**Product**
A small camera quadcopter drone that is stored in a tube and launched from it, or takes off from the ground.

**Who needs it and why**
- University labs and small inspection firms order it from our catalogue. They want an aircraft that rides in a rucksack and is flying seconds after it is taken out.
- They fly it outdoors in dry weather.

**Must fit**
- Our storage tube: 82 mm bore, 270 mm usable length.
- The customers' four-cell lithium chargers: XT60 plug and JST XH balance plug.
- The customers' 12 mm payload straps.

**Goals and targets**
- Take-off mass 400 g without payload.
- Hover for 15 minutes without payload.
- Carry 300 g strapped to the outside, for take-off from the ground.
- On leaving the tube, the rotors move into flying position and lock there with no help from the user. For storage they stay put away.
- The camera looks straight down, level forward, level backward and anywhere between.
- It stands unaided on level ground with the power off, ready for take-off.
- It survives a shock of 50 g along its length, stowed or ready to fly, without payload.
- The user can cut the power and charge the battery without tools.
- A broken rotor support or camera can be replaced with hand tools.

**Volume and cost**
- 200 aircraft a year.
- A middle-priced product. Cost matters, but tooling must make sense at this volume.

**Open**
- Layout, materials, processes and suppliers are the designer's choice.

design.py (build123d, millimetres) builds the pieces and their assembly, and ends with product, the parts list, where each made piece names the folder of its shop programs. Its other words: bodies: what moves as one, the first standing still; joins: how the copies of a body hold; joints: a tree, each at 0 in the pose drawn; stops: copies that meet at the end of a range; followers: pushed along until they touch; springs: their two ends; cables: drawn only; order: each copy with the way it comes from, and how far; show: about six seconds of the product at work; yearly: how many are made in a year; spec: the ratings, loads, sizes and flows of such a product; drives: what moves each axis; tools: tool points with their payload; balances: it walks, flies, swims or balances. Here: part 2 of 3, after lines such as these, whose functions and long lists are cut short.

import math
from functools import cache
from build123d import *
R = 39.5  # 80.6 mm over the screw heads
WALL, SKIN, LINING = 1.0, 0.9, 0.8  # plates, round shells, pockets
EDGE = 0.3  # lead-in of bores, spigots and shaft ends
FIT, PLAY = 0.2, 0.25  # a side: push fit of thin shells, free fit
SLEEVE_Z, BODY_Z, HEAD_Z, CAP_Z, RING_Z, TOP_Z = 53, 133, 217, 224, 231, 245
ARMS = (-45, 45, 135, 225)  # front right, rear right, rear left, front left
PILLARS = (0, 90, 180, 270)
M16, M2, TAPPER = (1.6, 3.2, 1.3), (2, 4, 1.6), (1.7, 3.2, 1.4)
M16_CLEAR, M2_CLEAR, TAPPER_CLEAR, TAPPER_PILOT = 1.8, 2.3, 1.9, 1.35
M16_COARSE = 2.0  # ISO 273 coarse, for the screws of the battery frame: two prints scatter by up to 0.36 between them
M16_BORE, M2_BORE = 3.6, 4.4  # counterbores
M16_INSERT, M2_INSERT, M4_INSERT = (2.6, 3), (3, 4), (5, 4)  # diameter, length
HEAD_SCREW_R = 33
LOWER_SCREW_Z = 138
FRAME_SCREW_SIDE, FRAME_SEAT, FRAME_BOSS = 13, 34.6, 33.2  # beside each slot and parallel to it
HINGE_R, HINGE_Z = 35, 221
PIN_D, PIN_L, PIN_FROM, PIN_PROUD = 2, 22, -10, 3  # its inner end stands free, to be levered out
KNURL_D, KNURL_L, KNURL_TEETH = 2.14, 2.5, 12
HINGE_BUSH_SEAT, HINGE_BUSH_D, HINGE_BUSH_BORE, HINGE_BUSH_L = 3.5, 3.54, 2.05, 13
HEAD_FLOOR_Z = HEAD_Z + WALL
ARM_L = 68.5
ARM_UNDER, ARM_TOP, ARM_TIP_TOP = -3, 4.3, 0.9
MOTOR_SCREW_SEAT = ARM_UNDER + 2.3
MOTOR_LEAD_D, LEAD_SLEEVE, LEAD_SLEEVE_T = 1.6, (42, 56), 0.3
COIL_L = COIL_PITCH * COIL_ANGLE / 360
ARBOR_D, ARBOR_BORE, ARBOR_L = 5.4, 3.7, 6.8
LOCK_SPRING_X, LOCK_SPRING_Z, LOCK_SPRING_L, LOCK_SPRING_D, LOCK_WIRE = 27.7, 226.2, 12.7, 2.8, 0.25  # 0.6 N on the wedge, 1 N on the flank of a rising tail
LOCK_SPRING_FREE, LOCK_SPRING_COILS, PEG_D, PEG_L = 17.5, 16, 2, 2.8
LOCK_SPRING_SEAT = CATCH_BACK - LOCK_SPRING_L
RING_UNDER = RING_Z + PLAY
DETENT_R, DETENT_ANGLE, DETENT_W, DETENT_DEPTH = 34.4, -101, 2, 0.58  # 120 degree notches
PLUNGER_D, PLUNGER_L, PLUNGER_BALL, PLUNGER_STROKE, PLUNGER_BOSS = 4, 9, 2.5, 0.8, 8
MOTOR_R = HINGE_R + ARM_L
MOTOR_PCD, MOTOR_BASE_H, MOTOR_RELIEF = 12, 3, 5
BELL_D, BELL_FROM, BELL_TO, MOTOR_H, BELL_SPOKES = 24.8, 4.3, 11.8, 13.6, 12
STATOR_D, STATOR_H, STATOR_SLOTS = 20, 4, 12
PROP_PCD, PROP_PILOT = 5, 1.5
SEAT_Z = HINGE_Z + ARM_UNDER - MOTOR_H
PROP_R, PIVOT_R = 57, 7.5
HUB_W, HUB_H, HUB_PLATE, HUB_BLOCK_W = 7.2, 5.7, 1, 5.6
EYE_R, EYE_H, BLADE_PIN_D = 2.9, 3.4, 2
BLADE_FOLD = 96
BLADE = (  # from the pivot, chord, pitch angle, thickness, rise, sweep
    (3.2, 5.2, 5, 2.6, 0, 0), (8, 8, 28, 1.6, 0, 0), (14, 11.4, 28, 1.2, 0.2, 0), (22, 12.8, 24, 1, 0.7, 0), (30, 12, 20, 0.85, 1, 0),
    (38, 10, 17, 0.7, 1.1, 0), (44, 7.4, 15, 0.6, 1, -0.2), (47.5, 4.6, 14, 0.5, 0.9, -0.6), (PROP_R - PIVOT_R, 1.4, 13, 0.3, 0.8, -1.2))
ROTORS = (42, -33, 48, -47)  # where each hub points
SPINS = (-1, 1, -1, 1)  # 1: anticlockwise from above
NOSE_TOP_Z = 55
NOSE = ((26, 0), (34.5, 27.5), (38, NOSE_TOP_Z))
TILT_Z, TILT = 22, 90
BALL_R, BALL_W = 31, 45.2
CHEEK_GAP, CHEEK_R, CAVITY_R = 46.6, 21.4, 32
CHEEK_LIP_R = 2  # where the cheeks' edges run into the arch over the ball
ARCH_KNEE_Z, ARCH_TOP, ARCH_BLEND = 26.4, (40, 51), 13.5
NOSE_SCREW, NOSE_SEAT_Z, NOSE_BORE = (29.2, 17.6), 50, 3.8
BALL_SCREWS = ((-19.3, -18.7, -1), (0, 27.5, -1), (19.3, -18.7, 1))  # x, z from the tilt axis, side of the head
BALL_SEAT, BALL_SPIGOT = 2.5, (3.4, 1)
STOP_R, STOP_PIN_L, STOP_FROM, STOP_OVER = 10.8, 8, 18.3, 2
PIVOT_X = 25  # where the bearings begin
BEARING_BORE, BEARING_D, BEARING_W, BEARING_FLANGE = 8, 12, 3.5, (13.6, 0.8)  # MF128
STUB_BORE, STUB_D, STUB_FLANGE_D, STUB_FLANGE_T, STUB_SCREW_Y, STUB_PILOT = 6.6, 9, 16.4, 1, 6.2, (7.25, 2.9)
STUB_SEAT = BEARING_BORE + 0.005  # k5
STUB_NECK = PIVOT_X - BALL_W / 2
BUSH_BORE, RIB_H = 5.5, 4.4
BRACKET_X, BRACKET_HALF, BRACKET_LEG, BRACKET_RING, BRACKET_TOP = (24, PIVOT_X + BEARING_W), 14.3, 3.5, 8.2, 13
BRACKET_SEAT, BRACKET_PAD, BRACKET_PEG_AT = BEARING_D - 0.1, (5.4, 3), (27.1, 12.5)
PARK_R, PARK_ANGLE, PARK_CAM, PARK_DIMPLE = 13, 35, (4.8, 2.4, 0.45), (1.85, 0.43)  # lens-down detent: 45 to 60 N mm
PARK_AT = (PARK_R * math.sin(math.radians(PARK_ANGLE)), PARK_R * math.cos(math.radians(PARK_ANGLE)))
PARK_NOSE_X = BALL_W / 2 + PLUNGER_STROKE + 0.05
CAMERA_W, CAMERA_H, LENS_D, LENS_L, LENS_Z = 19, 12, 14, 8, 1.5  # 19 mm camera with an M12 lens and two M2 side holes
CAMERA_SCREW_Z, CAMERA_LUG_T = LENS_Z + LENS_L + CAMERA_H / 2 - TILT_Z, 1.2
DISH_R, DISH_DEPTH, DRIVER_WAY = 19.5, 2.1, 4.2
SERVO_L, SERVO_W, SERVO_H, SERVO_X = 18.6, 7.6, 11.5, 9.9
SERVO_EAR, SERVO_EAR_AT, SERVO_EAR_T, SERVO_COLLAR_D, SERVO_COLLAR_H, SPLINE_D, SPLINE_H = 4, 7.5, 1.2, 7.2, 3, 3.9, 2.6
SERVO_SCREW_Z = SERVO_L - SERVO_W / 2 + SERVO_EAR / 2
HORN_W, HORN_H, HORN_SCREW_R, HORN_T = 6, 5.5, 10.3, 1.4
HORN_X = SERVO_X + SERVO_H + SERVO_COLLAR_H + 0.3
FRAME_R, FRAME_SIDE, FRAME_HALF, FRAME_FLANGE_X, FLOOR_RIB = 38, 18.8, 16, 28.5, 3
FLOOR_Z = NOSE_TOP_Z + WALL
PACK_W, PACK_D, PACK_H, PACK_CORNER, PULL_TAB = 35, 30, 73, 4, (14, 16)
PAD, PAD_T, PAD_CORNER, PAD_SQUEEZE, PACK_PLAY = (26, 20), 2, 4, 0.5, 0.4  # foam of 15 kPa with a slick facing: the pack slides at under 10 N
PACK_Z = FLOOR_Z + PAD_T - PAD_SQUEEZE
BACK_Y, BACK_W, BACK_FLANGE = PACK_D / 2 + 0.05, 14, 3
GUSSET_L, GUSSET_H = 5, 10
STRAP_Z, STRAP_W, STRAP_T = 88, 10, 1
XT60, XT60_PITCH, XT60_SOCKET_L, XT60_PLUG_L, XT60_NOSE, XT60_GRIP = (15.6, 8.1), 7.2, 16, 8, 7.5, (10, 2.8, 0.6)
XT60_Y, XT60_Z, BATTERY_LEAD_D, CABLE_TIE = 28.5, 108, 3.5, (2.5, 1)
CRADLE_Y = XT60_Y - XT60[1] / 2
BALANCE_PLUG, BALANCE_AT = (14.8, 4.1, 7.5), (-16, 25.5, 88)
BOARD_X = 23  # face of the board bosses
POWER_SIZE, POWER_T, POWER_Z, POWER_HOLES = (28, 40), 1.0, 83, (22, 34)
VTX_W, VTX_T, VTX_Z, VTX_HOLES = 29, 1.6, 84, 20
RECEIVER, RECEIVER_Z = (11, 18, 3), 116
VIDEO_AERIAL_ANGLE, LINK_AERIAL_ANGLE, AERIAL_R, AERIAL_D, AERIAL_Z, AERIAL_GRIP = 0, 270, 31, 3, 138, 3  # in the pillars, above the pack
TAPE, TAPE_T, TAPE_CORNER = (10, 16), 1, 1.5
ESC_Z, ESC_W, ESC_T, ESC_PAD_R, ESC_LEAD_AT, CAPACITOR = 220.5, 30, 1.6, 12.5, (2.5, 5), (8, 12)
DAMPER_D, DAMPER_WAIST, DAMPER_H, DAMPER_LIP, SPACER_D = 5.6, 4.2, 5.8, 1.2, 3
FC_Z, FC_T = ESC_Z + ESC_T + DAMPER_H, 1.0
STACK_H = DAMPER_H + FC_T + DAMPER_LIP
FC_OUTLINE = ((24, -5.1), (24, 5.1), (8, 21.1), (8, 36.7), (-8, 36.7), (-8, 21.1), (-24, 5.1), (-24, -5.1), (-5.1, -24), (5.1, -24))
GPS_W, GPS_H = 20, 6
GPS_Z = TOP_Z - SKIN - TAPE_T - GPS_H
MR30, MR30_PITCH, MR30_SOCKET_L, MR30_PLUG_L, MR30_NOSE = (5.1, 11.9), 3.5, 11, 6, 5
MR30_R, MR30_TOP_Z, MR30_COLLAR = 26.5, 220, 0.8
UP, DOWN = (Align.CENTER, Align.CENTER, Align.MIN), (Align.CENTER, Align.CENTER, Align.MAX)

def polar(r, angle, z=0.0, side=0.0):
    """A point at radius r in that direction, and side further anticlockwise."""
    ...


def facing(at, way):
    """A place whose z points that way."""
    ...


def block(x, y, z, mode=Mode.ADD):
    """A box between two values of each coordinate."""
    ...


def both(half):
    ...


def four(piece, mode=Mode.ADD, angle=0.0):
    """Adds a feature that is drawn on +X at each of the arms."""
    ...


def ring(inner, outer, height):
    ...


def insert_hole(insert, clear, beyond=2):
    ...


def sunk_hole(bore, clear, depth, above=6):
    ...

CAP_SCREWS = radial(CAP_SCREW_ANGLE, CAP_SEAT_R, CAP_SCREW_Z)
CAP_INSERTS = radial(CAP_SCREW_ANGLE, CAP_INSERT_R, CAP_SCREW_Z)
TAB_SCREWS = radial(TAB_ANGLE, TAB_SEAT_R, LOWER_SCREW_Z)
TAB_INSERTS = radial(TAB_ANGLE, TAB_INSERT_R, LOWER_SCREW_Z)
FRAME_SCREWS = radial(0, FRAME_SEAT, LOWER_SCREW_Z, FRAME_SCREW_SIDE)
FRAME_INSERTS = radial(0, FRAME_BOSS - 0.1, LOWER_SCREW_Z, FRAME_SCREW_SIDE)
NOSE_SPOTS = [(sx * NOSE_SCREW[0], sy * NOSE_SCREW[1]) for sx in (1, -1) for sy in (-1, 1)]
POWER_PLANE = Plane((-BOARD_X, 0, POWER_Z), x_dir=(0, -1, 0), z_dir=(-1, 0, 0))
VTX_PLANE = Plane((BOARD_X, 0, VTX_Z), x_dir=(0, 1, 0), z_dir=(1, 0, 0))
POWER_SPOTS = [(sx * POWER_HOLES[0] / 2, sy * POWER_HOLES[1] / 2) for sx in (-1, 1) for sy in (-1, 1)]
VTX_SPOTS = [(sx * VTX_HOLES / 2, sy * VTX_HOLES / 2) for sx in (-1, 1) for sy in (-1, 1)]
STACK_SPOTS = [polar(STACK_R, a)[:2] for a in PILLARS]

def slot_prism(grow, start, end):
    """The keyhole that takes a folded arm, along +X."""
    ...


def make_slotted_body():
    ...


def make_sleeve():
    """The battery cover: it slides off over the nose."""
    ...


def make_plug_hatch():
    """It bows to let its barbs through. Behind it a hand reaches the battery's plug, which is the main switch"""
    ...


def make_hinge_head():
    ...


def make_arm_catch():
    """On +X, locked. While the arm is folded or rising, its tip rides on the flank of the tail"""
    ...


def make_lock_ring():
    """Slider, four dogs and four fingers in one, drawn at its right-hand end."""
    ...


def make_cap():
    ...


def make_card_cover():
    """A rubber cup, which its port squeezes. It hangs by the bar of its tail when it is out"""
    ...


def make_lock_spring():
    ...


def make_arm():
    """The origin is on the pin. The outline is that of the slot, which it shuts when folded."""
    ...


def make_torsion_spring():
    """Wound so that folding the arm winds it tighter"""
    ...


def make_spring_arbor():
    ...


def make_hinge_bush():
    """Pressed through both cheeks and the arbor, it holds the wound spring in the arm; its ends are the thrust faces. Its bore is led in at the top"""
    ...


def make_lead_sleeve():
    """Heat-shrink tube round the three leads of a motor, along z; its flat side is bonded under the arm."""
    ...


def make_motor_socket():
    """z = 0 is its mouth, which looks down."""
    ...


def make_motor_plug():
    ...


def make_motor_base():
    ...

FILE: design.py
def make_motor_windings():
    middle = (BELL_FROM + BELL_TO) / 2
    with BuildPart() as stator:
        with BuildSketch(Plane.XY.offset(middle)):
            Circle(STATOR_D / 2)
            Circle(3.5, mode=Mode.SUBTRACT)
            with PolarLocations(STATOR_D / 2 - 2, STATOR_SLOTS, 180 / STATOR_SLOTS):
                Rectangle(5, 0.7, mode=Mode.SUBTRACT)
        extrude(amount=STATOR_H / 2, both=True)
        with BuildSketch(Plane.XY.offset(middle)):
            with PolarLocations(7.2, STATOR_SLOTS):
                Rectangle(4.6, 2.3)
        extrude(amount=STATOR_H / 2 + 1.6, both=True)
    return stator.part


def make_motor_bell():
    rim, inside = BELL_D / 2, STATOR_D / 2 + 0.25
    with BuildPart() as bell:
        with BuildSketch(Plane.XZ):
            Polygon((inside, BELL_FROM), (rim - 0.3, BELL_FROM), (rim, BELL_FROM + 0.3), (rim, BELL_TO - 0.8), (rim - 0.8, BELL_TO), (4.4, MOTOR_H),
                    (PROP_PILOT / 2, MOTOR_H), (PROP_PILOT / 2, MOTOR_H + 4), (0, MOTOR_H + 4), (0, 0.5), (1.5, 0.5), (1.5, MOTOR_H - 3.4),
                    (4.4, MOTOR_H - 3.4), (4.4, MOTOR_H - 0.9), (inside, BELL_TO - 0.3), align=None)
        revolve(axis=Axis.Z)
        with BuildSketch(Plane.XY.offset(BELL_TO - 0.6)):  # windows between the spokes
            with PolarLocations(0, BELL_SPOKES):
                Polygon((5, -0.85), (10.6, -2.3), (10.6, 2.3), (5, 0.85), align=None)
        extrude(amount=3, mode=Mode.SUBTRACT)
        with Locations((0, 0, MOTOR_H)):
            with PolarLocations(PROP_PCD / 2, 2):
                Cylinder(M2[0] / 2, 3.1, align=DOWN, mode=Mode.SUBTRACT)
    return bell.part


def make_propeller_hub():
    """It hangs below the bell's seat. The corners of its middle block stop the blades."""
    over = math.radians(BLADE_FOLD - 90)
    reach = PIVOT_R - (EYE_R + HUB_BLOCK_W / 2 * math.sin(over)) / math.cos(over)
    with BuildPart() as hub:
        with BuildSketch(Plane.XY, Plane.XY.offset(HUB_PLATE - HUB_H)):
            SlotCenterToCenter(2 * PIVOT_R, HUB_W)
        extrude(amount=-HUB_PLATE)
        Box(2 * reach, HUB_BLOCK_W, HUB_H, align=DOWN)
        Box(1.8, HUB_W, HUB_H, align=DOWN)
        with BuildSketch():
            Circle(PROP_PILOT / 2 + 0.02)
            with PolarLocations(PROP_PCD / 2, 2):
                Circle(M2[0] / 2 + 0.05)
            with PolarLocations(PIVOT_R, 2):
                Circle(BLADE_PIN_D / 2)
        extrude(amount=-HUB_H, mode=Mode.SUBTRACT)
    return hub.part


def make_blade_pin():
    with BuildPart() as pin:
        Cylinder(2, 1.1, align=DOWN)
        fillet(pin.edges().group_by(Axis.Z)[0], 0.7)
        Cylinder(BLADE_PIN_D / 2, HUB_H, align=UP)
    return pin.part


@cache
def make_blade_ccw():
    """The origin is on the pivot; the leading edge is the high one."""
    foil = ((0.5, 0), (0.42, 0.36), (0.2, 0.55), (-0.1, 0.5), (-0.38, 0.24), (-0.5, 0), (-0.38, -0.16), (-0.1, -0.36), (0.2, -0.45), (0.42, -0.32))
    with BuildPart() as blade:
        for span, chord, pitch, thick, rise, sweep_back in BLADE:
            with BuildSketch(Plane.YZ.offset(span)):
                with BuildLine():
                    Spline(*[Vector(u * chord, v * thick).rotate(Axis.Z, pitch) + Vector(sweep_back, rise) for u, v in foil], periodic=True)
                make_face()
        loft()
        with BuildSketch():
            Circle(EYE_R)
            Rectangle(HUB_W / 2 + 0.2, 2 * EYE_R, align=(Align.MIN, Align.CENTER))
            Circle(BLADE_PIN_D / 2 + 0.04, mode=Mode.SUBTRACT)
        extrude(amount=EYE_H / 2, both=True)
    return blade.part


def make_blade_cw():
    return mirror(make_blade_ccw(), Plane.XZ)


# ---------------------------------------------------------------- nose and camera ball

def nose_form(inset):
    """The ogive, cut back in front and behind to two round-ended cheeks."""
    cheek, (far, high) = CHEEK_R - inset, ARCH_TOP
    side = [(cheek, TILT_Z), (cheek, ARCH_KNEE_Z + 0.4 * inset), (far, high + 1.5 * inset), (far, NOSE_TOP_Z + 2)]
    with BuildPart() as form:
        with BuildSketch(Plane.XZ):
            with BuildLine():
                flank = ThreePointArc(*[(r - inset, z) for r, z in NOSE])
                Polyline(flank @ 0, (0, 0), (0, NOSE_TOP_Z), flank @ 1)
            make_face()
        revolve(axis=Axis.Z)
        with BuildSketch(Plane.YZ):
            with BuildLine():
                Polyline(*side, *[(-y, z) for y, z in side[::-1]])
                ThreePointArc((-cheek, TILT_Z), (0, TILT_Z - cheek), (cheek, TILT_Z))
            make_face()
            fillet([v for v in vertices() if abs(v.Y - side[1][1]) < 0.01], ARCH_BLEND * 0.85)
        extrude(amount=R + 1, both=True, mode=Mode.INTERSECT)
    return form.part


def make_nose():
    """The ball is lowered in from above with its brackets, whose pads the four screws clamp to the frame."""
    cheek, slot = CHEEK_GAP / 2, BRACKET_HALF + EDGE
    with BuildPart() as room:
        add(nose_form(SKIN))
        for sx in (-1, 1):
            block((sx * (cheek - 3), sx * (cheek + WALL)), both(CAVITY_R - 7), (0, NOSE_TOP_Z), Mode.SUBTRACT)
        with Locations(*NOSE_SPOTS):
            Cylinder(NOSE_BORE / 2 + 0.9, NOSE_TOP_Z - BRACKET_PAD[1], align=UP, mode=Mode.SUBTRACT)
    with BuildPart() as sweep_room:  # the cheeks' edges keep the cheeks' own gap from the rims of the ball
        with BuildSketch(Plane.XZ.shift_origin((0, 0, TILT_Z))):
            Circle(CAVITY_R)
            Rectangle(CHEEK_GAP, R, align=(Align.CENTER, Align.MAX), mode=Mode.INTERSECT)
            fillet([v for v in vertices() if v.Y < -1 and abs(v.X) > 1], CHEEK_LIP_R)
        revolve(axis=Axis((0, 0, TILT_Z), (1, 0, 0)))
    with BuildPart() as nose:
        add(nose_form(0))
        add(room.part, mode=Mode.SUBTRACT)
        with BuildSketch():
            Circle(CAVITY_R)
            Rectangle(CHEEK_GAP, 2 * R, mode=Mode.INTERSECT)
            fillet([v for v in vertices() if abs(v.Y) > 1], 8)
        extrude(amount=NOSE_TOP_Z, mode=Mode.SUBTRACT)
        add(sweep_room.part, mode=Mode.SUBTRACT)
        with BuildSketch(Plane.YZ):  # way of the stubs and the brackets, behind the ball's sides
            with Locations((0, TILT_Z)):
                Circle(slot)
                Rectangle(2 * slot, NOSE_TOP_Z, align=(Align.CENTER, Align.MIN))
        extrude(amount=cheek + WALL, both=True, mode=Mode.SUBTRACT)
        with Locations(*[facing((*p, NOSE_SEAT_Z), (0, 0, -1)) for p in NOSE_SPOTS]):
            sunk_hole(NOSE_BORE, M16_COARSE, NOSE_TOP_Z - NOSE_SEAT_Z, NOSE_SEAT_Z)
    return nose.part


def make_pivot_bracket():
    """The right-hand one; turned round, it is the left. It takes a landing from its bearing up to the frame's flanges"""
    (inner, outer), plate, top = BRACKET_X, PIVOT_X, NOSE_TOP_Z - TILT_Z
    ear, leg = STOP_R * math.sin(math.radians(STOP_OVER)) + PIN_D / 2, BRACKET_HALF - BRACKET_LEG
    side = [(BRACKET_HALF, ear), (BRACKET_HALF, top), (leg, top), (leg, BRACKET_TOP)]
    with BuildPart() as bracket:
        with BuildSketch(Plane.YZ.offset(plate)) as outline:
            Circle(BRACKET_RING)
            Polygon(*side, *[(-y, z) for y, z in side[::-1]], align=None)
            fillet([v for v in outline.vertices() if abs(v.Y - BRACKET_TOP) < 0.01], 3)
        extrude(amount=outer - plate)
        for sy in (-1, 1):
            block((inner, plate), (sy * (STOP_R - 2), sy * BRACKET_HALF), (ear, ear + 3))  # the stop pin meets these ears
            with BuildSketch(Plane.XY.offset(top)):
                with Locations((NOSE_SCREW[0], sy * NOSE_SCREW[1])):
                    Circle(BRACKET_PAD[0] / 2)
                with Locations(((plate + outer) / 2, sy * (BRACKET_HALF - BRACKET_LEG / 2))):
                    Rectangle(outer - plate, BRACKET_LEG)
                Polygon(*[(x, sy * y) for x, y in ((plate, leg + 1), (outer, leg + 1), (NOSE_SCREW[0] + 2, NOSE_SCREW[1] - 1), (NOSE_SCREW[0] - 2.4, NOSE_SCREW[1]))][::sy], align=None)
            extrude(amount=-BRACKET_PAD[1])
            with Locations((BRACKET_PEG_AT[0], sy * BRACKET_PEG_AT[1], top)):
                Cone(PEG_D / 2, PEG_D / 2 - 0.2, WALL, align=UP)
            with Locations((NOSE_SCREW[0], sy * NOSE_SCREW[1], top)):
                Hole(M16_COARSE / 2)
        with Locations(facing((outer, *PARK_AT), (1, 0, 0))):
            Cylinder(PLUNGER_BOSS / 2, outer - inner, align=DOWN)
            insert_hole(M4_INSERT, PLUNGER_D + EDGE)
        with Locations(facing((HORN_X + HORN_H - HORN_T, 0, HORN_SCREW_R), (1, 0, 0))):
            Cylinder(2, 4, align=DOWN)
            Hole(TAPPER_PILOT / 2)
        with Locations(facing((outer - BEARING_FLANGE[1], 0, 0), (1, 0, 0))):  # the bearing's flange lies outside, and holds the bracket in against the plunger
            sunk_hole(BEARING_FLANGE[0] + 2 * FIT, BRACKET_SEAT, BEARING_W, BEARING_FLANGE[1])
            Cone(BRACKET_SEAT / 2, BRACKET_SEAT / 2 + EDGE, EDGE, align=DOWN, mode=Mode.SUBTRACT)
    return bracket.part


def ball_form(inset):
    """A sphere about the tilt axis, flat at the cheeks and dished at the lens. The rim of that dish is the only foot: the aircraft tips at 9 degrees."""
    with BuildPart() as form:
        Sphere(BALL_R - inset, rotation=(0, 90, 0))
        block(both(BALL_W / 2 - inset), both(BALL_R + 1), (inset - TILT_Z, BALL_R + 1), Mode.INTERSECT)
        with Locations((0, 0, inset - TILT_Z)):  # it keeps the glass off the ground and clears a 165 degree view
            Cone(DISH_R, LENS_D / 2, DISH_DEPTH, align=UP, mode=Mode.SUBTRACT)
    return form.part


def stop_boss(grow):
    with BuildPart() as boss:
        with Locations(facing((BALL_W / 2, 0, -STOP_R), (1, 0, 0))):
            Cylinder(2.1 + grow, BALL_W / 2 - STOP_FROM + 1.4, align=DOWN)
    return boss.part


@cache
def ball_shell():
    """Both halves in one. Ribs lead a landing from the foot to the seats of the two stubs."""
    side = BALL_W / 2
    sides = [facing((sx * side, 0, 0), (sx, 0, 0)) for sx in (-1, 1)]
    with BuildPart() as room:
        add(ball_form(SKIN))
        with Locations((0, 0, -TILT_Z)):
            Cylinder(LENS_D / 2 + PLAY + WALL, DISH_DEPTH + 2.5, align=UP, mode=Mode.SUBTRACT)
        with Locations(*sides):
            Cylinder(STUB_FLANGE_D / 2 + 1.2, STUB_FLANGE_T + WALL, align=DOWN, mode=Mode.SUBTRACT)
        for sx in (-1, 1):
            for y in both(STUB_SCREW_Y):
                block((sx * (side - RIB_H), sx * side), (y - WALL / 2, y + WALL / 2), both(BALL_R), Mode.SUBTRACT)
                with Locations(facing((sx * side, y, 0), (sx, 0, 0))):
                    Cylinder(2.1, RIB_H + 0.6, align=DOWN, mode=Mode.SUBTRACT)
        for x, z, sy in BALL_SCREWS:
            with Locations(facing((x, 0, z), (0, sy, 0))):
                Cylinder(M16_BORE / 2 + WALL, BALL_R, align=UP, mode=Mode.SUBTRACT)
                Cylinder(M16_BORE / 2 + WALL, 6, align=DOWN, mode=Mode.SUBTRACT)
    with BuildPart() as ball:
        add(ball_form(0))
        add(room.part, mode=Mode.SUBTRACT)
        with Locations((0, 0, -TILT_Z)):
            Cylinder(LENS_D / 2 + PLAY, LENS_Z + LENS_L, align=UP, mode=Mode.SUBTRACT)
        with Locations(*sides):
            Cylinder(STUB_FLANGE_D / 2 + 0.1, STUB_FLANGE_T, align=DOWN, mode=Mode.SUBTRACT)
        for z, d in ((0, SERVO_W + 2 * FIT), (CAMERA_SCREW_Z, DRIVER_WAY)):
            with Locations(facing((0, 0, z), (1, 0, 0))):
                Cylinder(d / 2, BALL_W, mode=Mode.SUBTRACT)
        block((SERVO_X, side - SKIN), both(SERVO_W / 2 + FIT), (CAMERA_SCREW_Z, SERVO_L), Mode.SUBTRACT)
        with Locations(facing((side, 0, SERVO_SCREW_Z), (1, 0, 0))):
            Cylinder(DRIVER_WAY / 2, SKIN, align=DOWN, mode=Mode.SUBTRACT)
        with Locations(*[facing((sx * side, y, 0), (sx, 0, 0)) for sx in (-1, 1) for y in both(STUB_SCREW_Y)]):
            Cylinder(TAPPER_PILOT / 2, RIB_H + 1, align=DOWN, mode=Mode.SUBTRACT)
    return ball.part


def ball_half(side):
    """The half on that side of y = 0. At each screw the tapped half has a spigot, which locates the other"""
    d, high = BALL_SPIGOT
    with BuildPart() as half:
        add(ball_shell())
        block(both(R), (0, -side * R), both(R), Mode.SUBTRACT)
        for x, z, sy in BALL_SCREWS:
            with Locations(facing((x, 0, z), (0, sy, 0))):
                if sy == side:
                    Cylinder(d / 2 + 0.1, high + 0.1, align=UP, mode=Mode.SUBTRACT)
                    with Locations((0, 0, BALL_SEAT)):
                        sunk_hole(M16_BORE, TAPPER_CLEAR, BALL_SEAT, BALL_R)
                else:
                    Cone(d / 2, d / 2 - 0.1, high, align=UP)
                    Cylinder(TAPPER_PILOT / 2, 10, mode=Mode.SUBTRACT)
    return half.part


def make_ball_front():
    foot, crest, high = PARK_CAM
    with BuildPart() as half:
        add(ball_half(-1))
        add(stop_boss(FIT), mode=Mode.SUBTRACT)
        with Locations(facing((-BALL_W / 2, -PARK_AT[0], PARK_AT[1]), (-1, 0, 0))):  # the plunger touches only this cam, with the lens down
            Cone(foot / 2, crest / 2, high, align=UP)
            with Locations((0, 0, high)):
                Cone(0.1, PARK_DIMPLE[0] / 2, PARK_DIMPLE[1] - 0.05, align=DOWN, mode=Mode.SUBTRACT)
    return half.part


def make_ball_rear():
    """It carries the camera, the servo and the stop pin."""
    ear, lug, floor = SERVO_X + SERVO_EAR_AT, CAMERA_W / 2 + 0.05, 0.5 - TILT_Z
    with BuildPart() as lugs:
        with BuildSketch(Plane.YZ.offset(lug), Plane.YZ.offset(-lug - CAMERA_LUG_T)):
            Polygon((0, floor), (11, floor), (2.3, CAMERA_SCREW_Z + 0.6), (0, CAMERA_SCREW_Z), align=None)
            with Locations((0, CAMERA_SCREW_Z)):
                Circle(2.4)
                Circle(M2_CLEAR / 2, mode=Mode.SUBTRACT)
        extrude(amount=CAMERA_LUG_T)
        add(ball_form(SKIN / 2), mode=Mode.INTERSECT)
    with BuildPart() as half:
        add([ball_half(1), lugs.part, stop_boss(0)])
        block((ear - 4.4, ear), (-2, STUB_SCREW_Y), (SERVO_SCREW_Z - 1.8, SERVO_SCREW_Z + 2))
        block((ear - 4.4, BALL_W / 2 - SKIN / 2), (SERVO_W / 2 + FIT, STUB_SCREW_Y), (SERVO_SCREW_Z - 1.8, SERVO_SCREW_Z + 2))
        with Locations(facing((ear, 0, SERVO_SCREW_Z), (1, 0, 0))):
            Cylinder(TAPPER_PILOT / 2, 4.4, align=DOWN, mode=Mode.SUBTRACT)
        with Locations(facing((STOP_FROM, 0, -STOP_R), (1, 0, 0))):
            Cylinder(PIN_D / 2, STOP_PIN_L, align=UP, mode=Mode.SUBTRACT)
    return half.part


def make_tilt_stub():
    """Hollow: the left one passes the leads, the right one centres the servo and passes its horn. z = 0 is the shoulder of the bearing"""
    back, (pilot, deep) = -STUB_NECK - STUB_FLANGE_T, STUB_PILOT
    with BuildPart() as stub:
        with BuildSketch(Plane.XZ):
            Polygon((pilot / 2, back), (STUB_FLANGE_D / 2, back), (STUB_FLANGE_D / 2, -STUB_NECK), (STUB_D / 2, -STUB_NECK), (STUB_D / 2, 0), (STUB_SEAT / 2, 0),
                    (STUB_SEAT / 2, BEARING_W - EDGE), (STUB_SEAT / 2 - EDGE, BEARING_W), (STUB_BORE / 2, BEARING_W), (STUB_BORE / 2, back + deep + 0.2),
                    (pilot / 2, back + deep), align=None)
        revolve(axis=Axis.Z)
        with PolarLocations(STUB_SCREW_Y, 2, 90):
            Hole(TAPPER_CLEAR / 2)
    return stub.part


def make_lead_bush():
    """It lines the left stub and stands out at both ends"""
    return ring(BUSH_BORE, STUB_BORE - 0.04, STUB_NECK + STUB_FLANGE_T + BEARING_W + 0.8)


def make_bearing_inner():
    return ring(BEARING_BORE, 9.4, BEARING_W)


def make_bearing_outer():
    with BuildPart() as outer:
        add(ring(9.5, BEARING_D, BEARING_W))
        with Locations((0, 0, BEARING_W - BEARING_FLANGE[1])):
            add(ring(9.5, *BEARING_FLANGE))
    return outer.part


def make_plunger_body():
    """z = 0 is its nose."""
    r, lip = PLUNGER_BALL / 2, 0.06 * PLUNGER_BALL
    mouth = math.sqrt(r ** 2 - (r - PLUNGER_STROKE - lip) ** 2) + 0.02
    with BuildPart() as body:
        Cylinder(PLUNGER_D / 2, PLUNGER_L, align=DOWN)
        chamfer(body.edges().filter_by(GeomType.CIRCLE), 0.08 * PLUNGER_D)
        Cylinder(mouth, lip, align=DOWN, mode=Mode.SUBTRACT)  # rolled in, keeps the ball
        with Locations((0, 0, -lip)):
            Cylinder(r + 0.05, 0.6 * PLUNGER_L, align=DOWN, mode=Mode.SUBTRACT)
        with Locations((0, 0, -PLUNGER_L)):
            Box(2 * PLUNGER_D, 0.6, 0.7, align=UP, mode=Mode.SUBTRACT)
    return body.part


def make_plunger_ball():
    with BuildPart() as ball:
        with Locations((0, 0, PLUNGER_STROKE - PLUNGER_BALL / 2)):
            Sphere(PLUNGER_BALL / 2)
    return ball.part


def make_camera():
    """The lens looks down; z = 0 is its front."""
    with BuildPart() as camera:
        with BuildSketch(Plane.XY.offset(LENS_L)):
            RectangleRounded(CAMERA_W, CAMERA_W, 1.5)
        extrude(amount=CAMERA_H)
        with Locations((0, 0, 0.6)):
            Cylinder(LENS_D / 2, 4, align=UP)
            Cylinder(6, LENS_L, align=UP)
            Cylinder(5, 1, align=UP, mode=Mode.SUBTRACT)
        block((-3, 1), both(3.5), (LENS_L + CAMERA_H, LENS_L + CAMERA_H + 1.5))  # plug
        with Locations(*[facing((x, 0, LENS_L + CAMERA_H / 2), (x, 0, 0)) for x in both(CAMERA_W / 2)]):
            Cylinder(M2[0] / 2, 4, align=DOWN, mode=Mode.SUBTRACT)
    return camera.part


def make_camera_lens():
    with BuildPart() as lens:
        with BuildSketch(Plane.XZ):
            with BuildLine():
                front = TangentArc((0, 0), (5, 0.7), tangent=(1, 0))
                Polyline(front @ 1, (5, 1.6), (0, 1.6), (0, 0))
            make_face()
        revolve(axis=Axis.Z)
    return lens.part


def make_servo_case():
    """The output lies on z, and z = 0 is the bottom of the case."""
    middle = (SERVO_L - SERVO_W) / 2
    with BuildPart() as case:
        with BuildSketch():
            with Locations((middle, 0)):
                RectangleRounded(SERVO_L, SERVO_W, 0.6)
        extrude(amount=SERVO_H)
        with BuildSketch(Plane.XY.offset(SERVO_EAR_AT)):
            with Locations((middle, 0)):
                RectangleRounded(SERVO_L + 2 * SERVO_EAR, SERVO_W, 0.8)
                with GridLocations(SERVO_L + SERVO_EAR, 0, 2, 1):
                    Circle(TAPPER_CLEAR / 2, mode=Mode.SUBTRACT)
        extrude(amount=SERVO_EAR_T)
        Cylinder(SERVO_COLLAR_D / 2, SERVO_H + SERVO_COLLAR_H, align=UP)
        with Locations((0, 0, SERVO_H)):
            Cylinder(SPLINE_D / 2 + 0.04, SERVO_COLLAR_H, align=UP, mode=Mode.SUBTRACT)
    return case.part


def spline_outline():
    with BuildSketch() as teeth:
        Polygon(*[polar(SPLINE_D / 2 - 0.25 * (k % 2), 9 * k)[:2] for k in range(40)], align=None)
    return teeth.sketch


def make_servo_output():
    with BuildPart() as output:
        with Locations((0, 0, SERVO_H + 0.05)):
            Cylinder(SPLINE_D / 2, SERVO_COLLAR_H + 0.1, align=UP)
        with BuildSketch(Plane.XY.offset(SERVO_H + SERVO_COLLAR_H)):
            add(spline_outline())
        extrude(amount=SPLINE_H)
    return output.part


def make_servo_horn():
    low, seat = HORN_X - SERVO_X, SERVO_H + SERVO_COLLAR_H + SPLINE_H
    with BuildPart() as horn:
        with Locations((0, 0, low)):
            Cylinder(HORN_W / 2, HORN_H, align=UP)
            Cylinder(1.6, HORN_H + 1, align=UP)  # its screw
        with BuildSketch(Plane.XY.offset(low + HORN_H)):
            with Locations((HORN_SCREW_R / 2, 0)):
                SlotCenterToCenter(HORN_SCREW_R, HORN_W - 1)
            with Locations((HORN_SCREW_R, 0)):
                SlotCenterToCenter(0.6, TAPPER_CLEAR, mode=Mode.SUBTRACT)
        extrude(amount=-HORN_T)
        with BuildSketch(Plane.XY.offset(low)):
            add(spline_outline())
        extrude(amount=seat - low, mode=Mode.SUBTRACT)
    return horn.part

# ---------------------------------------------------------------- battery frame

def make_battery_frame():
    """It joins the nose to the slotted body. The pack slides in from the front; the boards stand beside it, its plug behind it and the aerials above it."""
    roof, outer, guide, flange = BODY_Z - WALL, FRAME_SIDE + WALL, PACK_W / 2 + PACK_PLAY, FRAME_HALF - WALL
    with BuildPart() as lug:
        block((FRAME_BOSS - 4.3, FRAME_BOSS - 0.1), (FRAME_SCREW_SIDE - 2.6, FRAME_SCREW_SIDE + 3.4), (roof, LOWER_SCREW_Z + 2.6))
        add(slot_prism(LINING + FIT, 2, R), mode=Mode.SUBTRACT)
    with BuildPart() as holder:  # of an aerial, whose lead leaves underneath
        block((FRAME_R - 3, FRAME_R - 1.6), both(2), (roof, AERIAL_Z + 1))
        block((AERIAL_R, FRAME_R - 1.6), both(2), (AERIAL_Z + 1, AERIAL_Z + 1 + AERIAL_GRIP))
        with Locations((AERIAL_R, 0, AERIAL_Z + 1)):
            Cylinder(AERIAL_D / 2 + 1.1, AERIAL_GRIP, align=UP)
            Hole(AERIAL_D / 2 + 0.13)
    with BuildPart() as cradle:  # the battery's socket is tied to it, with a rib in its grip
        low, high, tie = XT60_Z + 2, XT60_Z + XT60_SOCKET_L, XT60_Z + XT60_GRIP[0]
        for sx in (-1, 1):
            block((sx * (BACK_W / 2 - WALL), sx * BACK_W / 2), (BACK_Y, CRADLE_Y), (low, high + WALL))
        block(both(XT60[0] / 2), (CRADLE_Y - WALL, CRADLE_Y), (low, high))
        block(both(BACK_W / 2), (CRADLE_Y - WALL, CRADLE_Y + 1.5), (high, high + WALL))
        block(both(XT60[0] / 2 - 2), (CRADLE_Y, CRADLE_Y + XT60_GRIP[2] - 0.05), (tie - XT60_GRIP[1] / 2 + 0.1, tie + XT60_GRIP[1] / 2 - 0.1))
        block(both(BACK_W), (CRADLE_Y - WALL - CABLE_TIE[1] - EDGE, CRADLE_Y - WALL), (tie - 1.5, tie + 1.5), Mode.SUBTRACT)
    with BuildPart() as frame:
        with BuildSketch(Plane.XY.offset(NOSE_TOP_Z)):
            Circle(FRAME_R)
            with PolarLocations(30.5, 2):
                SlotOverall(16, 6, rotation=90, mode=Mode.SUBTRACT)  # leads from the ball, with their plugs; air from the boards
            with PolarLocations(26, 2, 90):
                RectangleRounded(11, 26, 4, mode=Mode.SUBTRACT)  # air leaves past the ball
            with GridLocations(*[2 * size for size in BRACKET_PEG_AT], 2, 2):
                Circle(PEG_D / 2 + 0.1, mode=Mode.SUBTRACT)
        extrude(amount=WALL)
        with BuildSketch(Plane.XY.offset(NOSE_TOP_Z)):  # the floor is doubled under the pack
            RectangleRounded(CHEEK_GAP - 4 * FIT, 2 * FRAME_HALF, 1)
        extrude(amount=-WALL)
        with BuildSketch(Plane.XY.offset(roof)):
            Circle(FRAME_R)
            with PolarLocations(28.8, 4):
                RectangleRounded(12, 22, 4, mode=Mode.SUBTRACT)  # leads from the hollow pillars, air from the pockets
        extrude(amount=WALL)
        chamfer([e for e in frame.edges().filter_by(GeomType.CIRCLE) if abs(e.radius - FRAME_R) < 0.01 and abs(e.center().Z - roof) < 0.01], EDGE)  # leads the sleeve on
        with BuildSketch(Plane.XY.offset(FLOOR_Z)):
            with GridLocations(14, 14, 2, 2):
                RectangleRounded(10, 10, 2)
        extrude(amount=-2 * WALL, mode=Mode.SUBTRACT)
        four(lug.part)
        for sy in (-1, 1):
            block(both(CHEEK_GAP / 2 - 2 * FIT), (sy * flange, sy * FRAME_HALF), (NOSE_TOP_Z - WALL - FLOOR_RIB, NOSE_TOP_Z))
        for sx in (-1, 1):
            block((sx * FRAME_SIDE, sx * outer), both(FRAME_HALF), (FLOOR_Z, roof))
            for z in (FLOOR_Z + 6, roof - 6):
                block((sx * guide, sx * FRAME_SIDE), both(FRAME_HALF - 4), (z - 0.6, z + 0.6))
        with BuildSketch(Plane.XZ.offset(flange), Plane.XZ.offset(-FRAME_HALF)):  # flanges, from over the brackets' legs to under the lugs
            Polygon((outer, FLOOR_Z), (FRAME_FLANGE_X, FLOOR_Z), (FRAME_FLANGE_X, roof - GUSSET_H), (FRAME_FLANGE_X + GUSSET_L, roof), (outer, roof), align=None)
            mirror(about=Plane.YZ)
        extrude(amount=WALL)
        for sx, z, high in ((-1, POWER_Z, 28), (1, RECEIVER_Z - 3, 20)):  # the wall is shut between the video transmitter and the pack
            with BuildSketch(Plane.YZ):
                with Locations((0, z)):
                    RectangleRounded(16, high, 4)
            extrude(amount=sx * outer, mode=Mode.SUBTRACT)
        block(both(BACK_W / 2), (BACK_Y, BACK_Y + WALL), (FLOOR_Z, roof))
        for sx in (-1, 1):  # flanges against the strap's pull
            block((sx * (BACK_W / 2 - WALL), sx * BACK_W / 2), (BACK_Y, BACK_Y + WALL + BACK_FLANGE), (FLOOR_Z, roof))
        add(cradle.part)
        with Locations(*[Rotation(0, 0, angle) for angle in (VIDEO_AERIAL_ANGLE, LINK_AERIAL_ANGLE)]):
            add(holder.part)
        with Locations(*[POWER_PLANE.location * Pos(*p) for p in POWER_SPOTS], *[VTX_PLANE.location * Pos(*p) for p in VTX_SPOTS]):
            Cylinder(2.1, BOARD_X - FRAME_SIDE, align=DOWN)
            Cylinder(TAPPER_PILOT / 2, BOARD_X - guide + 0.1, align=DOWN, mode=Mode.SUBTRACT)
        with Locations(*[facing((*p, NOSE_TOP_Z), (0, 0, -1)) for p in NOSE_SPOTS]):
            Cylinder(2.7, M16_INSERT[1] + 1, align=DOWN)
            insert_hole(M16_INSERT, M16_CLEAR)
        with Locations(*FRAME_INSERTS):
            insert_hole(M16_INSERT, M16_CLEAR, 1.3)
    return frame.part


def make_battery():
    """Four pouch cells in shrink wrap, with a loop of tape to pull them out by."""
    with BuildPart() as pack:
        with BuildSketch():
            RectangleRounded(PACK_W, PACK_D, PACK_CORNER)
        extrude(amount=PACK_H)
        fillet(pack.edges().group_by(Axis.Z)[0] + pack.edges().group_by(Axis.Z)[-1], 1.5)
        with BuildSketch(Plane.YZ):
            with Locations((-PACK_D / 2, PACK_H / 4)):
                RectangleRounded(2 * PULL_TAB[0], PULL_TAB[1], 3)
        extrude(amount=0.4, both=True)
    return pack.part


def make_battery_pad():
    with BuildPart() as pad:
        with BuildSketch():
            RectangleRounded(*PAD, PAD_CORNER)
        extrude(amount=PAD_T)
    return pad.part


def make_foam_tape():
    with BuildPart() as tape:
        with BuildSketch():
            RectangleRounded(*TAPE, TAPE_CORNER)
        extrude(amount=TAPE_T)
    return tape.part


def make_battery_strap():
    """Round the pack and the back of the frame."""
    longer = BACK_Y + WALL + BACK_FLANGE - PACK_D / 2
    with BuildPart() as strap:
        with BuildSketch():
            with Locations((0, longer / 2)):
                RectangleRounded(PACK_W + 2 * STRAP_T, PACK_D + longer + 2 * STRAP_T, PACK_CORNER + STRAP_T)
                RectangleRounded(PACK_W, PACK_D + longer, PACK_CORNER, mode=Mode.SUBTRACT)
        extrude(amount=STRAP_W)
    return strap.part


def make_socket_tie():
    """Round the battery's socket, in its grip, and round the cradle."""
    (wide, thick), deep = CABLE_TIE, XT60[1] + WALL - XT60_GRIP[2]
    with BuildPart() as tie:
        with BuildSketch():
            with Locations((0, CRADLE_Y - WALL + deep / 2)):
                RectangleRounded(XT60[0] + 2 * thick, deep + 2 * thick, thick)
                Rectangle(XT60[0], deep, mode=Mode.SUBTRACT)
            with Locations((XT60[0] / 2 + 2, CRADLE_Y + 1)):
                Rectangle(3.4, 4.4)  # its head
        extrude(amount=wide / 2, both=True)
    return tie.part


# ---------------------------------------------------------------- boards and radios

def make_flight_controller():
    with BuildPart() as board:
        with BuildSketch():
            Polygon(*FC_OUTLINE, align=None)
            with Locations(*STACK_SPOTS):
                Circle(DAMPER_WAIST / 2, mode=Mode.SUBTRACT)
        extrude(amount=FC_T)
    return board.part


def make_power_board():
    with BuildPart() as board:
        with BuildSketch():
            RectangleRounded(*POWER_SIZE, 2)
            with Locations(*POWER_SPOTS):
                Circle(1.1, mode=Mode.SUBTRACT)
        extrude(amount=POWER_T)
    return board.part


def xt60_outline(grow):
    with BuildSketch() as outline:
        Rectangle(XT60[0] + 2 * grow, XT60[1] + 2 * grow)
        chamfer(outline.vertices().group_by(Axis.X)[0], 2.4)
    return outline.sketch


def make_battery_socket():
    """XT60, on the speed controller's leads. z = 0 is its mouth, which looks down."""
    at, wide, deep = XT60_GRIP
    with BuildPart() as socket:
        extrude(xt60_outline(0), amount=XT60_SOCKET_L)
        extrude(xt60_outline(-0.9), amount=XT60_NOSE + 0.3, mode=Mode.SUBTRACT)
        with Locations(*[(0, y, at) for y in both(XT60[1] / 2)]):
            Box(XT60[0], 2 * deep, wide, mode=Mode.SUBTRACT)
    return socket.part


def make_battery_plug():
    with BuildPart() as plug:
        extrude(xt60_outline(0), amount=-XT60_PLUG_L)
        extrude(xt60_outline(-0.88), amount=XT60_NOSE)
    return plug.part


def make_balance_plug():
    """It brings the cells' taps to the charger."""
    with BuildPart() as plug:
        Box(*BALANCE_PLUG, align=UP)
    return plug.part


def make_speed_controller():
    """Four channels. Each edge has, on top, the three pads of the arm that it faces; its leads and its capacitor are soldered on at the bench."""
    with BuildPart() as board:
        with BuildSketch():
            RectangleRounded(ESC_W, ESC_W, 4, rotation=45)
            with Locations(*STACK_SPOTS):
                Circle(1.1, mode=Mode.SUBTRACT)
        extrude(amount=ESC_T)
        with BuildSketch(Plane.XY.offset(ESC_T)):  # transistors
            with PolarLocations(8.6, 4, 45):
                with GridLocations(0, 3.6, 1, 3):
                    Rectangle(3.2, 3.2)
        extrude(amount=0.9)
        block(both(2), both(5), (ESC_T, ESC_T + 2.9))  # signal socket
        with Locations((0, -CAPACITOR[0] / 2, 0)):
            Cylinder(CAPACITOR[0] / 2, CAPACITOR[1], align=DOWN)
    return board.part


def make_stack_damper():
    """A grommet: the flight controller lies in its waist, and touches no metal."""
    with BuildPart() as damper:
        add(ring(SPACER_D, DAMPER_D, STACK_H))
        with Locations((0, 0, DAMPER_H)):
            add(ring(DAMPER_WAIST, DAMPER_D, FC_T), mode=Mode.SUBTRACT)
    return damper.part


def make_stack_spacer():
    """The screw is tightened on it, and clamps the speed controller through it."""
    return ring(M2[0] + 0.1, SPACER_D, STACK_H)


def make_video_transmitter():
    with BuildPart() as unit:
        with BuildSketch():
            RectangleRounded(VTX_W, VTX_W, 2.5)
            with Locations(*VTX_SPOTS):
                Circle(1.1, mode=Mode.SUBTRACT)
        extrude(amount=VTX_T)
        block(both(7), both(11), (VTX_T, VTX_T + 2))  # heat spreader
        with Locations((0, 0, VTX_T + 2)):
            with GridLocations(3.2, 0, 5, 1):
                Box(1.2, 22, 2.5, align=UP)
        block(both(4), (-VTX_W / 2, -VTX_W / 2 + 3.2), (VTX_T, VTX_T + 3))  # socket
    return unit.part


def make_radio_receiver():
    with BuildPart() as unit:
        Box(RECEIVER[0], RECEIVER[1], 1, align=UP)
        Box(RECEIVER[0] - 2, RECEIVER[1] - 3, RECEIVER[2], align=UP)
    return unit.part


def make_satellite_receiver():
    with BuildPart() as unit:
        Box(GPS_W, GPS_W, 2, align=UP)
        with BuildSketch():
            RectangleRounded(GPS_W - 2, GPS_W - 2, 2)  # ceramic patch, toward the sky
        extrude(amount=GPS_H)
    return unit.part


def make_video_aerial():
    with BuildPart() as aerial:
        with Locations((0, 0, 22)):
            Cylinder(5, 15, align=UP)
        fillet(aerial.edges().filter_by(GeomType.CIRCLE), 2)
        Cylinder(AERIAL_D / 2, 23, align=UP)
    return aerial.part


def make_link_aerial():
    with BuildPart() as aerial:
        Cylinder(AERIAL_D / 2, 40, align=UP)
        fillet(aerial.edges().group_by(Axis.Z)[-1], 1)
    return aerial.part


# ---------------------------------------------------------------- standard parts

def screw(size, length, crown=0.55):
    """A cross-recessed screw; the origin is under the head."""
    d, head, height = size
    with BuildPart() as part:
        Cylinder(head / 2, height, align=UP)
        fillet(part.edges().group_by(Axis.Z)[-1], crown * height)
        Cylinder(d / 2, length, align=DOWN)
        with Locations((0, 0, height)):
            with PolarLocations(0, 2, 0, 180):
                Box(0.55 * head, 0.13 * head, 0.6 * height, align=DOWN, mode=Mode.SUBTRACT)
    return part.part


def insert(size, d):
    with BuildPart() as part:
        Cylinder(size[0] / 2, size[1], align=DOWN)
        Cylinder(d / 2, size[1], align=DOWN, mode=Mode.SUBTRACT)
    return part.part


def dowel(length):
    with BuildPart() as part:
        Cylinder(PIN_D / 2, length, align=UP)
        chamfer(part.edges().filter_by(GeomType.CIRCLE), 0.2)
    return part.part


def make_hinge_pin():
    """The knurl at its outer end bites into the nearer lug."""
    with BuildPart() as pin:
        add(dowel(PIN_L))
        with BuildSketch(Plane.XY.offset(0.2)):
            Polygon(*[polar(KNURL_D / 2 - 0.12 * (k % 2), 180 * k / KNURL_TEETH)[:2] for k in range(2 * KNURL_TEETH)], align=None)
        extrude(amount=KNURL_L)
    return pin.part


# ---------------------------------------------------------------- places

HINGES = [Rot(0, 0, a) * Pos(HINGE_R, 0, HINGE_Z) for a in ARMS]
MOTORS = [h * Pos(ARM_L, 0, ARM_UNDER) * Rot(180, 0, 0) for h in HINGES]
HUBS = [Pos(*polar(MOTOR_R, a, SEAT_Z)) * Rot(0, 0, r) for a, r in zip(ARMS, ROTORS)]
PIVOTS = [[hub * Rot(0, 0, end) * Pos(PIVOT_R, 0, -HUB_H / 2) for end in (0, 180)] for hub in HUBS]
COILS = [h * Plane((0, -COIL_L / 2, 0), x_dir=(-1, 0, 0), z_dir=(0, 1, 0)).location for h in HINGES]
BALL_AT = Pos(0, 0, TILT_Z)
SERVO_AT = Plane((SERVO_X, 0, TILT_Z), x_dir=(0, 0, 1), z_dir=(1, 0, 0)).location
SIDES = [BALL_AT * Rot(0, 0, turn) for turn in (180, 0)]  # left, right
BEARINGS = [side * Plane((PIVOT_X, 0, 0), x_dir=(0, 0, 1), z_dir=(1, 0, 0)).location for side in SIDES]
GIMBAL_SCREWS = [*[b * Pos(0, y, -STUB_NECK) for b in BEARINGS for y in both(STUB_SCREW_Y)], SERVO_AT * Pos(SERVO_SCREW_Z, 0, SERVO_EAR_AT + SERVO_EAR_T),
                 SERVO_AT * Pos(HORN_SCREW_R, 0, HORN_X + HORN_H - SERVO_X)]
CAMERA_SCREWS = [side * facing((CAMERA_W / 2 + 0.05 + CAMERA_LUG_T, 0, CAMERA_SCREW_Z), (1, 0, 0)) for side in SIDES]
PLUNGERS = [Pos(*polar(DETENT_R, DETENT_ANGLE, RING_UNDER - 0.1)), SIDES[0] * facing((PARK_NOSE_X, *PARK_AT), (-1, 0, 0))]
PLUNGER_INSERTS = [Pos(*polar(DETENT_R, DETENT_ANGLE, RING_Z)), SIDES[0] * facing((BRACKET_X[1], *PARK_AT), (1, 0, 0))]
PLUNGERS_OUT = (0.48, 0.69)  # how far each ball stands out, in its notch
BODY_AXES = [Rot(0, 0, a) for a in ARMS]
LOCK_SPRINGS = [a * facing((LOCK_SPRING_X, LOCK_SPRING_SEAT, LOCK_SPRING_Z), (0, 1, 0)) for a in BODY_AXES]
MOTOR_PLUGS = [Rot(0, 0, a + 45) * Pos(MR30_R, 0, MR30_TOP_Z - MR30_SOCKET_L) for a in ARMS]
LEAD_Z = ARM_UNDER - LEAD_SLEEVE_T - MOTOR_LEAD_D / 2 - 0.05
XT60_AT = Pos(0, XT60_Y, XT60_Z)
RECEIVER_PLANE = Plane((-FRAME_SIDE - WALL, 0, RECEIVER_Z), x_dir=(0, -1, 0), z_dir=(-1, 0, 0))

if __name__ == "__main__":
    arm, spring, arbor, hinge_pin, hinge_bush = make_arm(), make_torsion_spring(), make_spring_arbor(), make_hinge_pin(), make_hinge_bush()
    catch, lock_spring, plunger, plunger_ball = make_arm_catch(), make_lock_spring(), make_plunger_body(), make_plunger_ball()
    base, windings, bell = make_motor_base(), make_motor_windings(), make_motor_bell()
    lead_sleeve, motor_socket, motor_plug = make_lead_sleeve(), make_motor_socket(), make_motor_plug()
    hub, blade_pin, ccw, cw = make_propeller_hub(), make_blade_pin(), make_blade_ccw(), make_blade_cw()
    stub, bracket, inner_ring, outer_ring = make_tilt_stub(), make_pivot_bracket(), make_bearing_inner(), make_bearing_outer()
    shell_screw, frame_screw, motor_screw, camera_screw = screw(M16, 4), screw(M16, 5), screw(M2, 5), screw(M2, 4)
    head_screw, nose_screw, stack_screw, prop_screw = screw(M2, 5), screw(M16, 8), screw(M2, 14), screw((2, 3.6, 1.7), 8, 0.2)
    ball_screw, short_tapper = screw(TAPPER, 6), screw(TAPPER, 5)
    small_insert, large_insert, plunger_insert = insert(M16_INSERT, M16[0]), insert(M2_INSERT, M2[0]), insert(M4_INSERT, PLUNGER_D)
    pad, tape, damper, spacer = make_battery_pad(), make_foam_tape(), make_stack_damper(), make_stack_spacer()
    assembly = Compound(children=[
        Location() * make_slotted_body(),  # Slotted body-1
        Location() * make_hinge_head(),  # Hinge head-1
        Location() * make_cap(),  # Cap-1
        Location() * make_lock_ring(),  # Lock ring-1
        *[a * catch for a in BODY_AXES],  # Arm catch
        *[p * lock_spring for p in LOCK_SPRINGS],  # Lock spring
        *[p * plunger_insert for p in PLUNGER_INSERTS],  # Plunger insert
        *[p * plunger for p in PLUNGERS],  # Plunger body
        *[p * Pos(0, 0, out - PLUNGER_STROKE) * plunger_ball for p, out in zip(PLUNGERS, PLUNGERS_OUT)],  # Plunger ball
        Location() * make_card_cover(),  # Card cover-1
        Location() * make_sleeve(),  # Sleeve-1
        Location() * make_plug_hatch(),  # Plug hatch-1
        Location() * make_battery_frame(),  # Battery frame-1
        Location() * make_nose(),  # Nose-1
        *[h * arm for h in HINGES],  # Arm
        *[h * facing((0, PIN_FROM, 0), (0, 1, 0)) * hinge_pin for h in HINGES],  # Hinge pin
        *[h * facing((0, HINGE_BUSH_L / 2, 0), (0, -1, 0)) * hinge_bush for h in HINGES],  # Hinge bush
        *[c * spring for c in COILS],  # Torsion spring
        *[h * facing((0, ARBOR_L / 2, 0), (0, -1, 0)) * arbor for h in HINGES],  # Spring arbor
        *[m * base for m in MOTORS],  # Motor base
        *[m * windings for m in MOTORS],  # Motor windings
        *[h * Pos(0, 0, MOTOR_H) * Rot(180, 0, 0) * bell for h in HUBS],  # Motor bell
        *[h * Pos(ARM_L, 0, MOTOR_SCREW_SEAT) * Pos(*polar(MOTOR_PCD / 2, a)) * motor_screw for h in HINGES for a in ARMS],  # Motor screw
        *[h * Plane.YZ.offset(LEAD_SLEEVE[0]).location * Pos(0, LEAD_Z) * lead_sleeve for h in HINGES],  # Lead sleeve
        *[p * motor_socket for p in MOTOR_PLUGS],  # Motor socket
        *[p * motor_plug for p in MOTOR_PLUGS],  # Motor plug
        *[h * hub for h in HUBS],  # Propeller hub
        *[p * Pos(0, 0, -HUB_H / 2) * blade_pin for pair in PIVOTS for p in pair],  # Blade pin
        *[p * ccw for pair, spin in zip(PIVOTS, SPINS) if spin > 0 for p in pair],  # Blade CCW
        *[p * cw for pair, spin in zip(PIVOTS, SPINS) if spin < 0 for p in pair],  # Blade CW
        *[h * Pos(s * PROP_PCD / 2, 0, -HUB_H) * Rot(180, 0, 0) * prop_screw for h in HUBS for s in (1, -1)],  # Propeller screw
        BALL_AT * make_ball_front(),  # Ball front-1
        BALL_AT * make_ball_rear(),  # Ball rear-1
        *[BALL_AT * facing((x, sy * BALL_SEAT, z), (0, sy, 0)) * ball_screw for x, z, sy in BALL_SCREWS],  # Ball screw
        facing((STOP_FROM, 0, TILT_Z - STOP_R), (1, 0, 0)) * dowel(STOP_PIN_L),  # Stop pin-1
        *[b * stub for b in BEARINGS],  # Tilt stub
        BEARINGS[0] * Pos(0, 0, -STUB_NECK - STUB_FLANGE_T - 0.4) * make_lead_bush(),  # Lead bush-1
        *[b * inner_ring for b in BEARINGS],  # Bearing inner ring
        *[b * outer_ring for b in BEARINGS],  # Bearing outer ring
        *[side * bracket for side in SIDES],  # Pivot bracket
        *[p * short_tapper for p in GIMBAL_SCREWS],  # Gimbal screw
        Pos(0, 0, LENS_Z) * make_camera(),  # Camera-1
        Pos(0, 0, LENS_Z) * make_camera_lens(),  # Camera lens-1
        *[p * camera_screw for p in CAMERA_SCREWS],  # Camera screw
        SERVO_AT * make_servo_case(),  # Servo case-1
        SERVO_AT * make_servo_output(),  # Servo output-1
        SERVO_AT * make_servo_horn(),  # Servo horn-1
        Pos(0, 0, PACK_Z) * make_battery(),  # Battery-1
        *[Pos(0, 0, z) * pad for z in (FLOOR_Z, PACK_Z + PACK_H - PAD_SQUEEZE)],  # Battery pad
        Pos(0, 0, STRAP_Z) * make_battery_strap(),  # Battery strap-1
        XT60_AT * make_battery_socket(),  # Battery socket-1
        XT60_AT * make_battery_plug(),  # Battery plug-1
        Pos(0, 0, XT60_Z + XT60_GRIP[0]) * make_socket_tie(),  # Socket tie-1
        Pos(*BALANCE_AT) * make_balance_plug(),  # Balance plug-1
        POWER_PLANE.location * make_power_board(),  # Power board-1
        VTX_PLANE.location * make_video_transmitter(),  # Video transmitter-1
        *[POWER_PLANE.location * Pos(*p, POWER_T) * short_tapper for p in POWER_SPOTS],  # Board screw
        *[VTX_PLANE.location * Pos(*p, VTX_T) * short_tapper for p in VTX_SPOTS],  # Board screw
        RECEIVER_PLANE.location * tape,  # Foam tape-1
        RECEIVER_PLANE.offset(TAPE_T).location * make_radio_receiver(),  # Radio receiver-1
        Pos(*polar(AERIAL_R, VIDEO_AERIAL_ANGLE, AERIAL_Z)) * make_video_aerial(),  # Video aerial-1
        Pos(*polar(AERIAL_R, LINK_AERIAL_ANGLE, AERIAL_Z)) * make_link_aerial(),  # Link aerial-1
        Pos(0, 0, ESC_Z) * make_speed_controller(),  # Speed controller-1
        *[Pos(*p, ESC_Z + ESC_T) * damper for p in STACK_SPOTS],  # Stack damper
        *[Pos(*p, ESC_Z + ESC_T) * spacer for p in STACK_SPOTS],  # Stack spacer
        Pos(0, 0, FC_Z) * make_flight_controller(),  # Flight controller-1
        *[Pos(*p, ESC_Z + ESC_T + STACK_H) * stack_screw for p in STACK_SPOTS],  # Stack screw
        Pos(0, 0, GPS_Z + GPS_H) * tape,  # Foam tape-2
        Pos(0, 0, GPS_Z) * make_satellite_receiver(),  # Satellite receiver-1
        *[p * shell_screw for p in CAP_SCREWS + TAB_SCREWS],  # Shell screw
        *[p * frame_screw for p in FRAME_SCREWS],  # Frame screw
        *[Pos(*polar(HEAD_SCREW_R, a, HEAD_FLOOR_Z)) * head_screw for a in PILLARS],  # Head screw
        *[facing((*p, NOSE_SEAT_Z), (0, 0, -1)) * nose_screw for p in NOSE_SPOTS],  # Nose screw
        *[p * small_insert for p in CAP_INSERTS + TAB_INSERTS + FRAME_INSERTS],  # Small insert
        *[Pos(*polar(HEAD_SCREW_R, a, HEAD_Z)) * large_insert for a in PILLARS],  # Large insert
        *[Pos(*p, ESC_Z) * large_insert for p in STACK_SPOTS],  # Large insert
        *[facing((*p, NOSE_TOP_Z), (0, 0, -1)) * small_insert for p in NOSE_SPOTS],  # Small insert
    ])


# ---------------------------------------------------------------- the product

def copies(name, count, first=1):
    return [f"{name}-{k}" for k in range(first, first + count)]


def point(place, *at):
    return [round(v, 3) for v in (place * Pos(*at)).position]


def way(place, *along):
    return [round(v, 4) for v in (place * Pos(*along)).position - place.position]


def put(names, come_from, travel):
    return {"put": [names] if isinstance(names, str) else names, "from": list(come_from), "travel": travel}


def each(names, places, travel):
    """Screws and inserts go in along their own axes."""
    return [put(name, way(place, 0, 0, 1), travel) for name, place in zip(names, places)]


def printed(folder):
    return {"folder": folder, "material": "PA12", "finish": "#2a2a2c plastic"}


def bought(name, material, finish, grams, **more):
    return {"bought": name, "material": material, "finish": finish, "grams": grams, **more}


def tapped(places, top, bottom):
    return [{"male": False, "d": 2, "pitch": 0.4, "from": [x, y, top], "to": [x, y, bottom]} for x, y, _ in places]


ABOVE, BELOW, FRONT, BEHIND, RIGHT, LEFT = (0, 0, 1), (0, 0, -1), (0, -1, 0), (0, 1, 0), (1, 0, 0), (-1, 0, 0)
NUMBERS = (1, 2, 3, 4)
BLADES = {n: copies("Blade CCW" if spin > 0 else "Blade CW", 2, 1 + 2 * ((n - 1) // 2)) for n, spin in zip(NUMBERS, SPINS)}
# To stow an arm, its hub is set across it and both blades are laid toward the hinge.
ACROSS = [(a - r + 180) % 180 - 90 for a, r in zip(ARMS, ROTORS)]
STOWED = [{f"rotor {n}": turn, f"blade {n}a": (s := math.copysign(BLADE_FOLD, math.sin(math.radians(r + turn - a)))), f"blade {n}b": -s}
          for n, a, r, turn in zip(NUMBERS, ARMS, ROTORS, ACROSS)]

MOTOR = "brushless outrunner motor 2004, 3000 KV, 16.8 V, 20 A, two ball bearings, shaft 1.5"
PROPELLER = "folding propeller 4.5 x 2.5 inch, two blades, T-mount"
SERVO = "sub-micro servo 5 g, metal gears, 200 deg, 5 V, 0.1 N m"
CAMERA = "FPV camera 19 mm, 1/1.8 inch sensor, 2.1 mm lens, 5 V 1 W"
BEARING = "flanged ball bearing MF128ZZ 8 x 12 x 3.5"
PLUNGER = "ball plunger M4 x 9, slot, steel, 4 to 9 N"

pieces = {
    "Slotted body": printed("slotted_body"), "Cap": printed("cap"), "Lock ring": printed("lock_ring"),
    "Sleeve": printed("sleeve"), "Battery frame": printed("battery_frame"), "Nose": printed("nose"), "Arm": printed("arm"),
    "Ball front": printed("ball_front"), "Ball rear": printed("ball_rear"), "Arm catch": printed("arm_catch"), "Plug hatch": printed("plug_hatch"),
    "Hinge head": printed("hinge_head"), "Pivot bracket": printed("pivot_bracket"),
    "Card cover": {"folder": "card_cover", "material": "silicone", "finish": "black rubber"},
    "Lock spring": {"folder": "lock_spring", "material": "stainless spring steel 301", "finish": "stainless steel"},
    "Torsion spring": {"folder": "torsion_spring", "material": "spring steel", "finish": "blackened steel", "flexible": True},
    "Spring arbor": {"folder": "spring_arbor", "material": "acetal (POM)", "finish": "black plastic"},
    "Hinge bush": {"folder": "hinge_bush", "material": "acetal (POM)", "finish": "black plastic"},
    "Tilt stub": {"folder": "tilt_stub", "material": "aluminium 6061-T6", "finish": "aluminium"},
    "Battery pad": {"folder": "battery_pad", "material": "foam", "finish": "dark grey foam"},
    "Foam tape": {"folder": "foam_tape", "material": "foam", "finish": "grey foam"},
    "Flight controller": {"folder": "flight_controller", "material": "FR4", "finish": "green plastic"},
    "Power board": {"folder": "power_board", "material": "FR4", "finish": "green plastic"},
    "Motor base": bought(MOTOR, "aluminium 7075", "#1b8a8c anodised", 2.5, threads=tapped([polar(MOTOR_PCD / 2, a) for a in ARMS], 0, MOTOR_BASE_H + 0.5)),
    "Motor windings": bought(MOTOR, "copper on silicon steel", "copper", 7),
    "Motor bell": bought(MOTOR, "aluminium and steel", "#1b8a8c anodised", 6, threads=tapped([polar(PROP_PCD / 2, a) for a in (0, 180)], MOTOR_H, MOTOR_H - 3.1)),
    "Propeller hub": bought(PROPELLER, "PA6-GF30", "black plastic", 0.6),
    "Blade pin": bought(PROPELLER, "steel", "blackened steel", 0.24),
    "Blade CCW": bought(PROPELLER, "PC", "#c4c0be plastic", 0.55),
    "Blade CW": bought(PROPELLER, "PC", "#c4c0be plastic", 0.55),
    "Servo case": bought(SERVO, "PA6-GF30", "black plastic", 4.3),
    "Servo output": bought(SERVO, "brass", "brass", 0.5),
    "Servo horn": bought("servo horn, one arm, 20 teeth, with its screw", "POM", "white plastic", 0.3),
    "Camera": bought(CAMERA, "ABS", "black plastic", 7, threads=[
        {"male": False, "d": 2, "pitch": 0.4, "from": [x, 0, LENS_L + CAMERA_H / 2], "to": [x - math.copysign(4, x), 0, LENS_L + CAMERA_H / 2]} for x in both(CAMERA_W / 2)]),
    "Camera lens": bought(CAMERA, "glass", "#1c2440 plastic", 1),
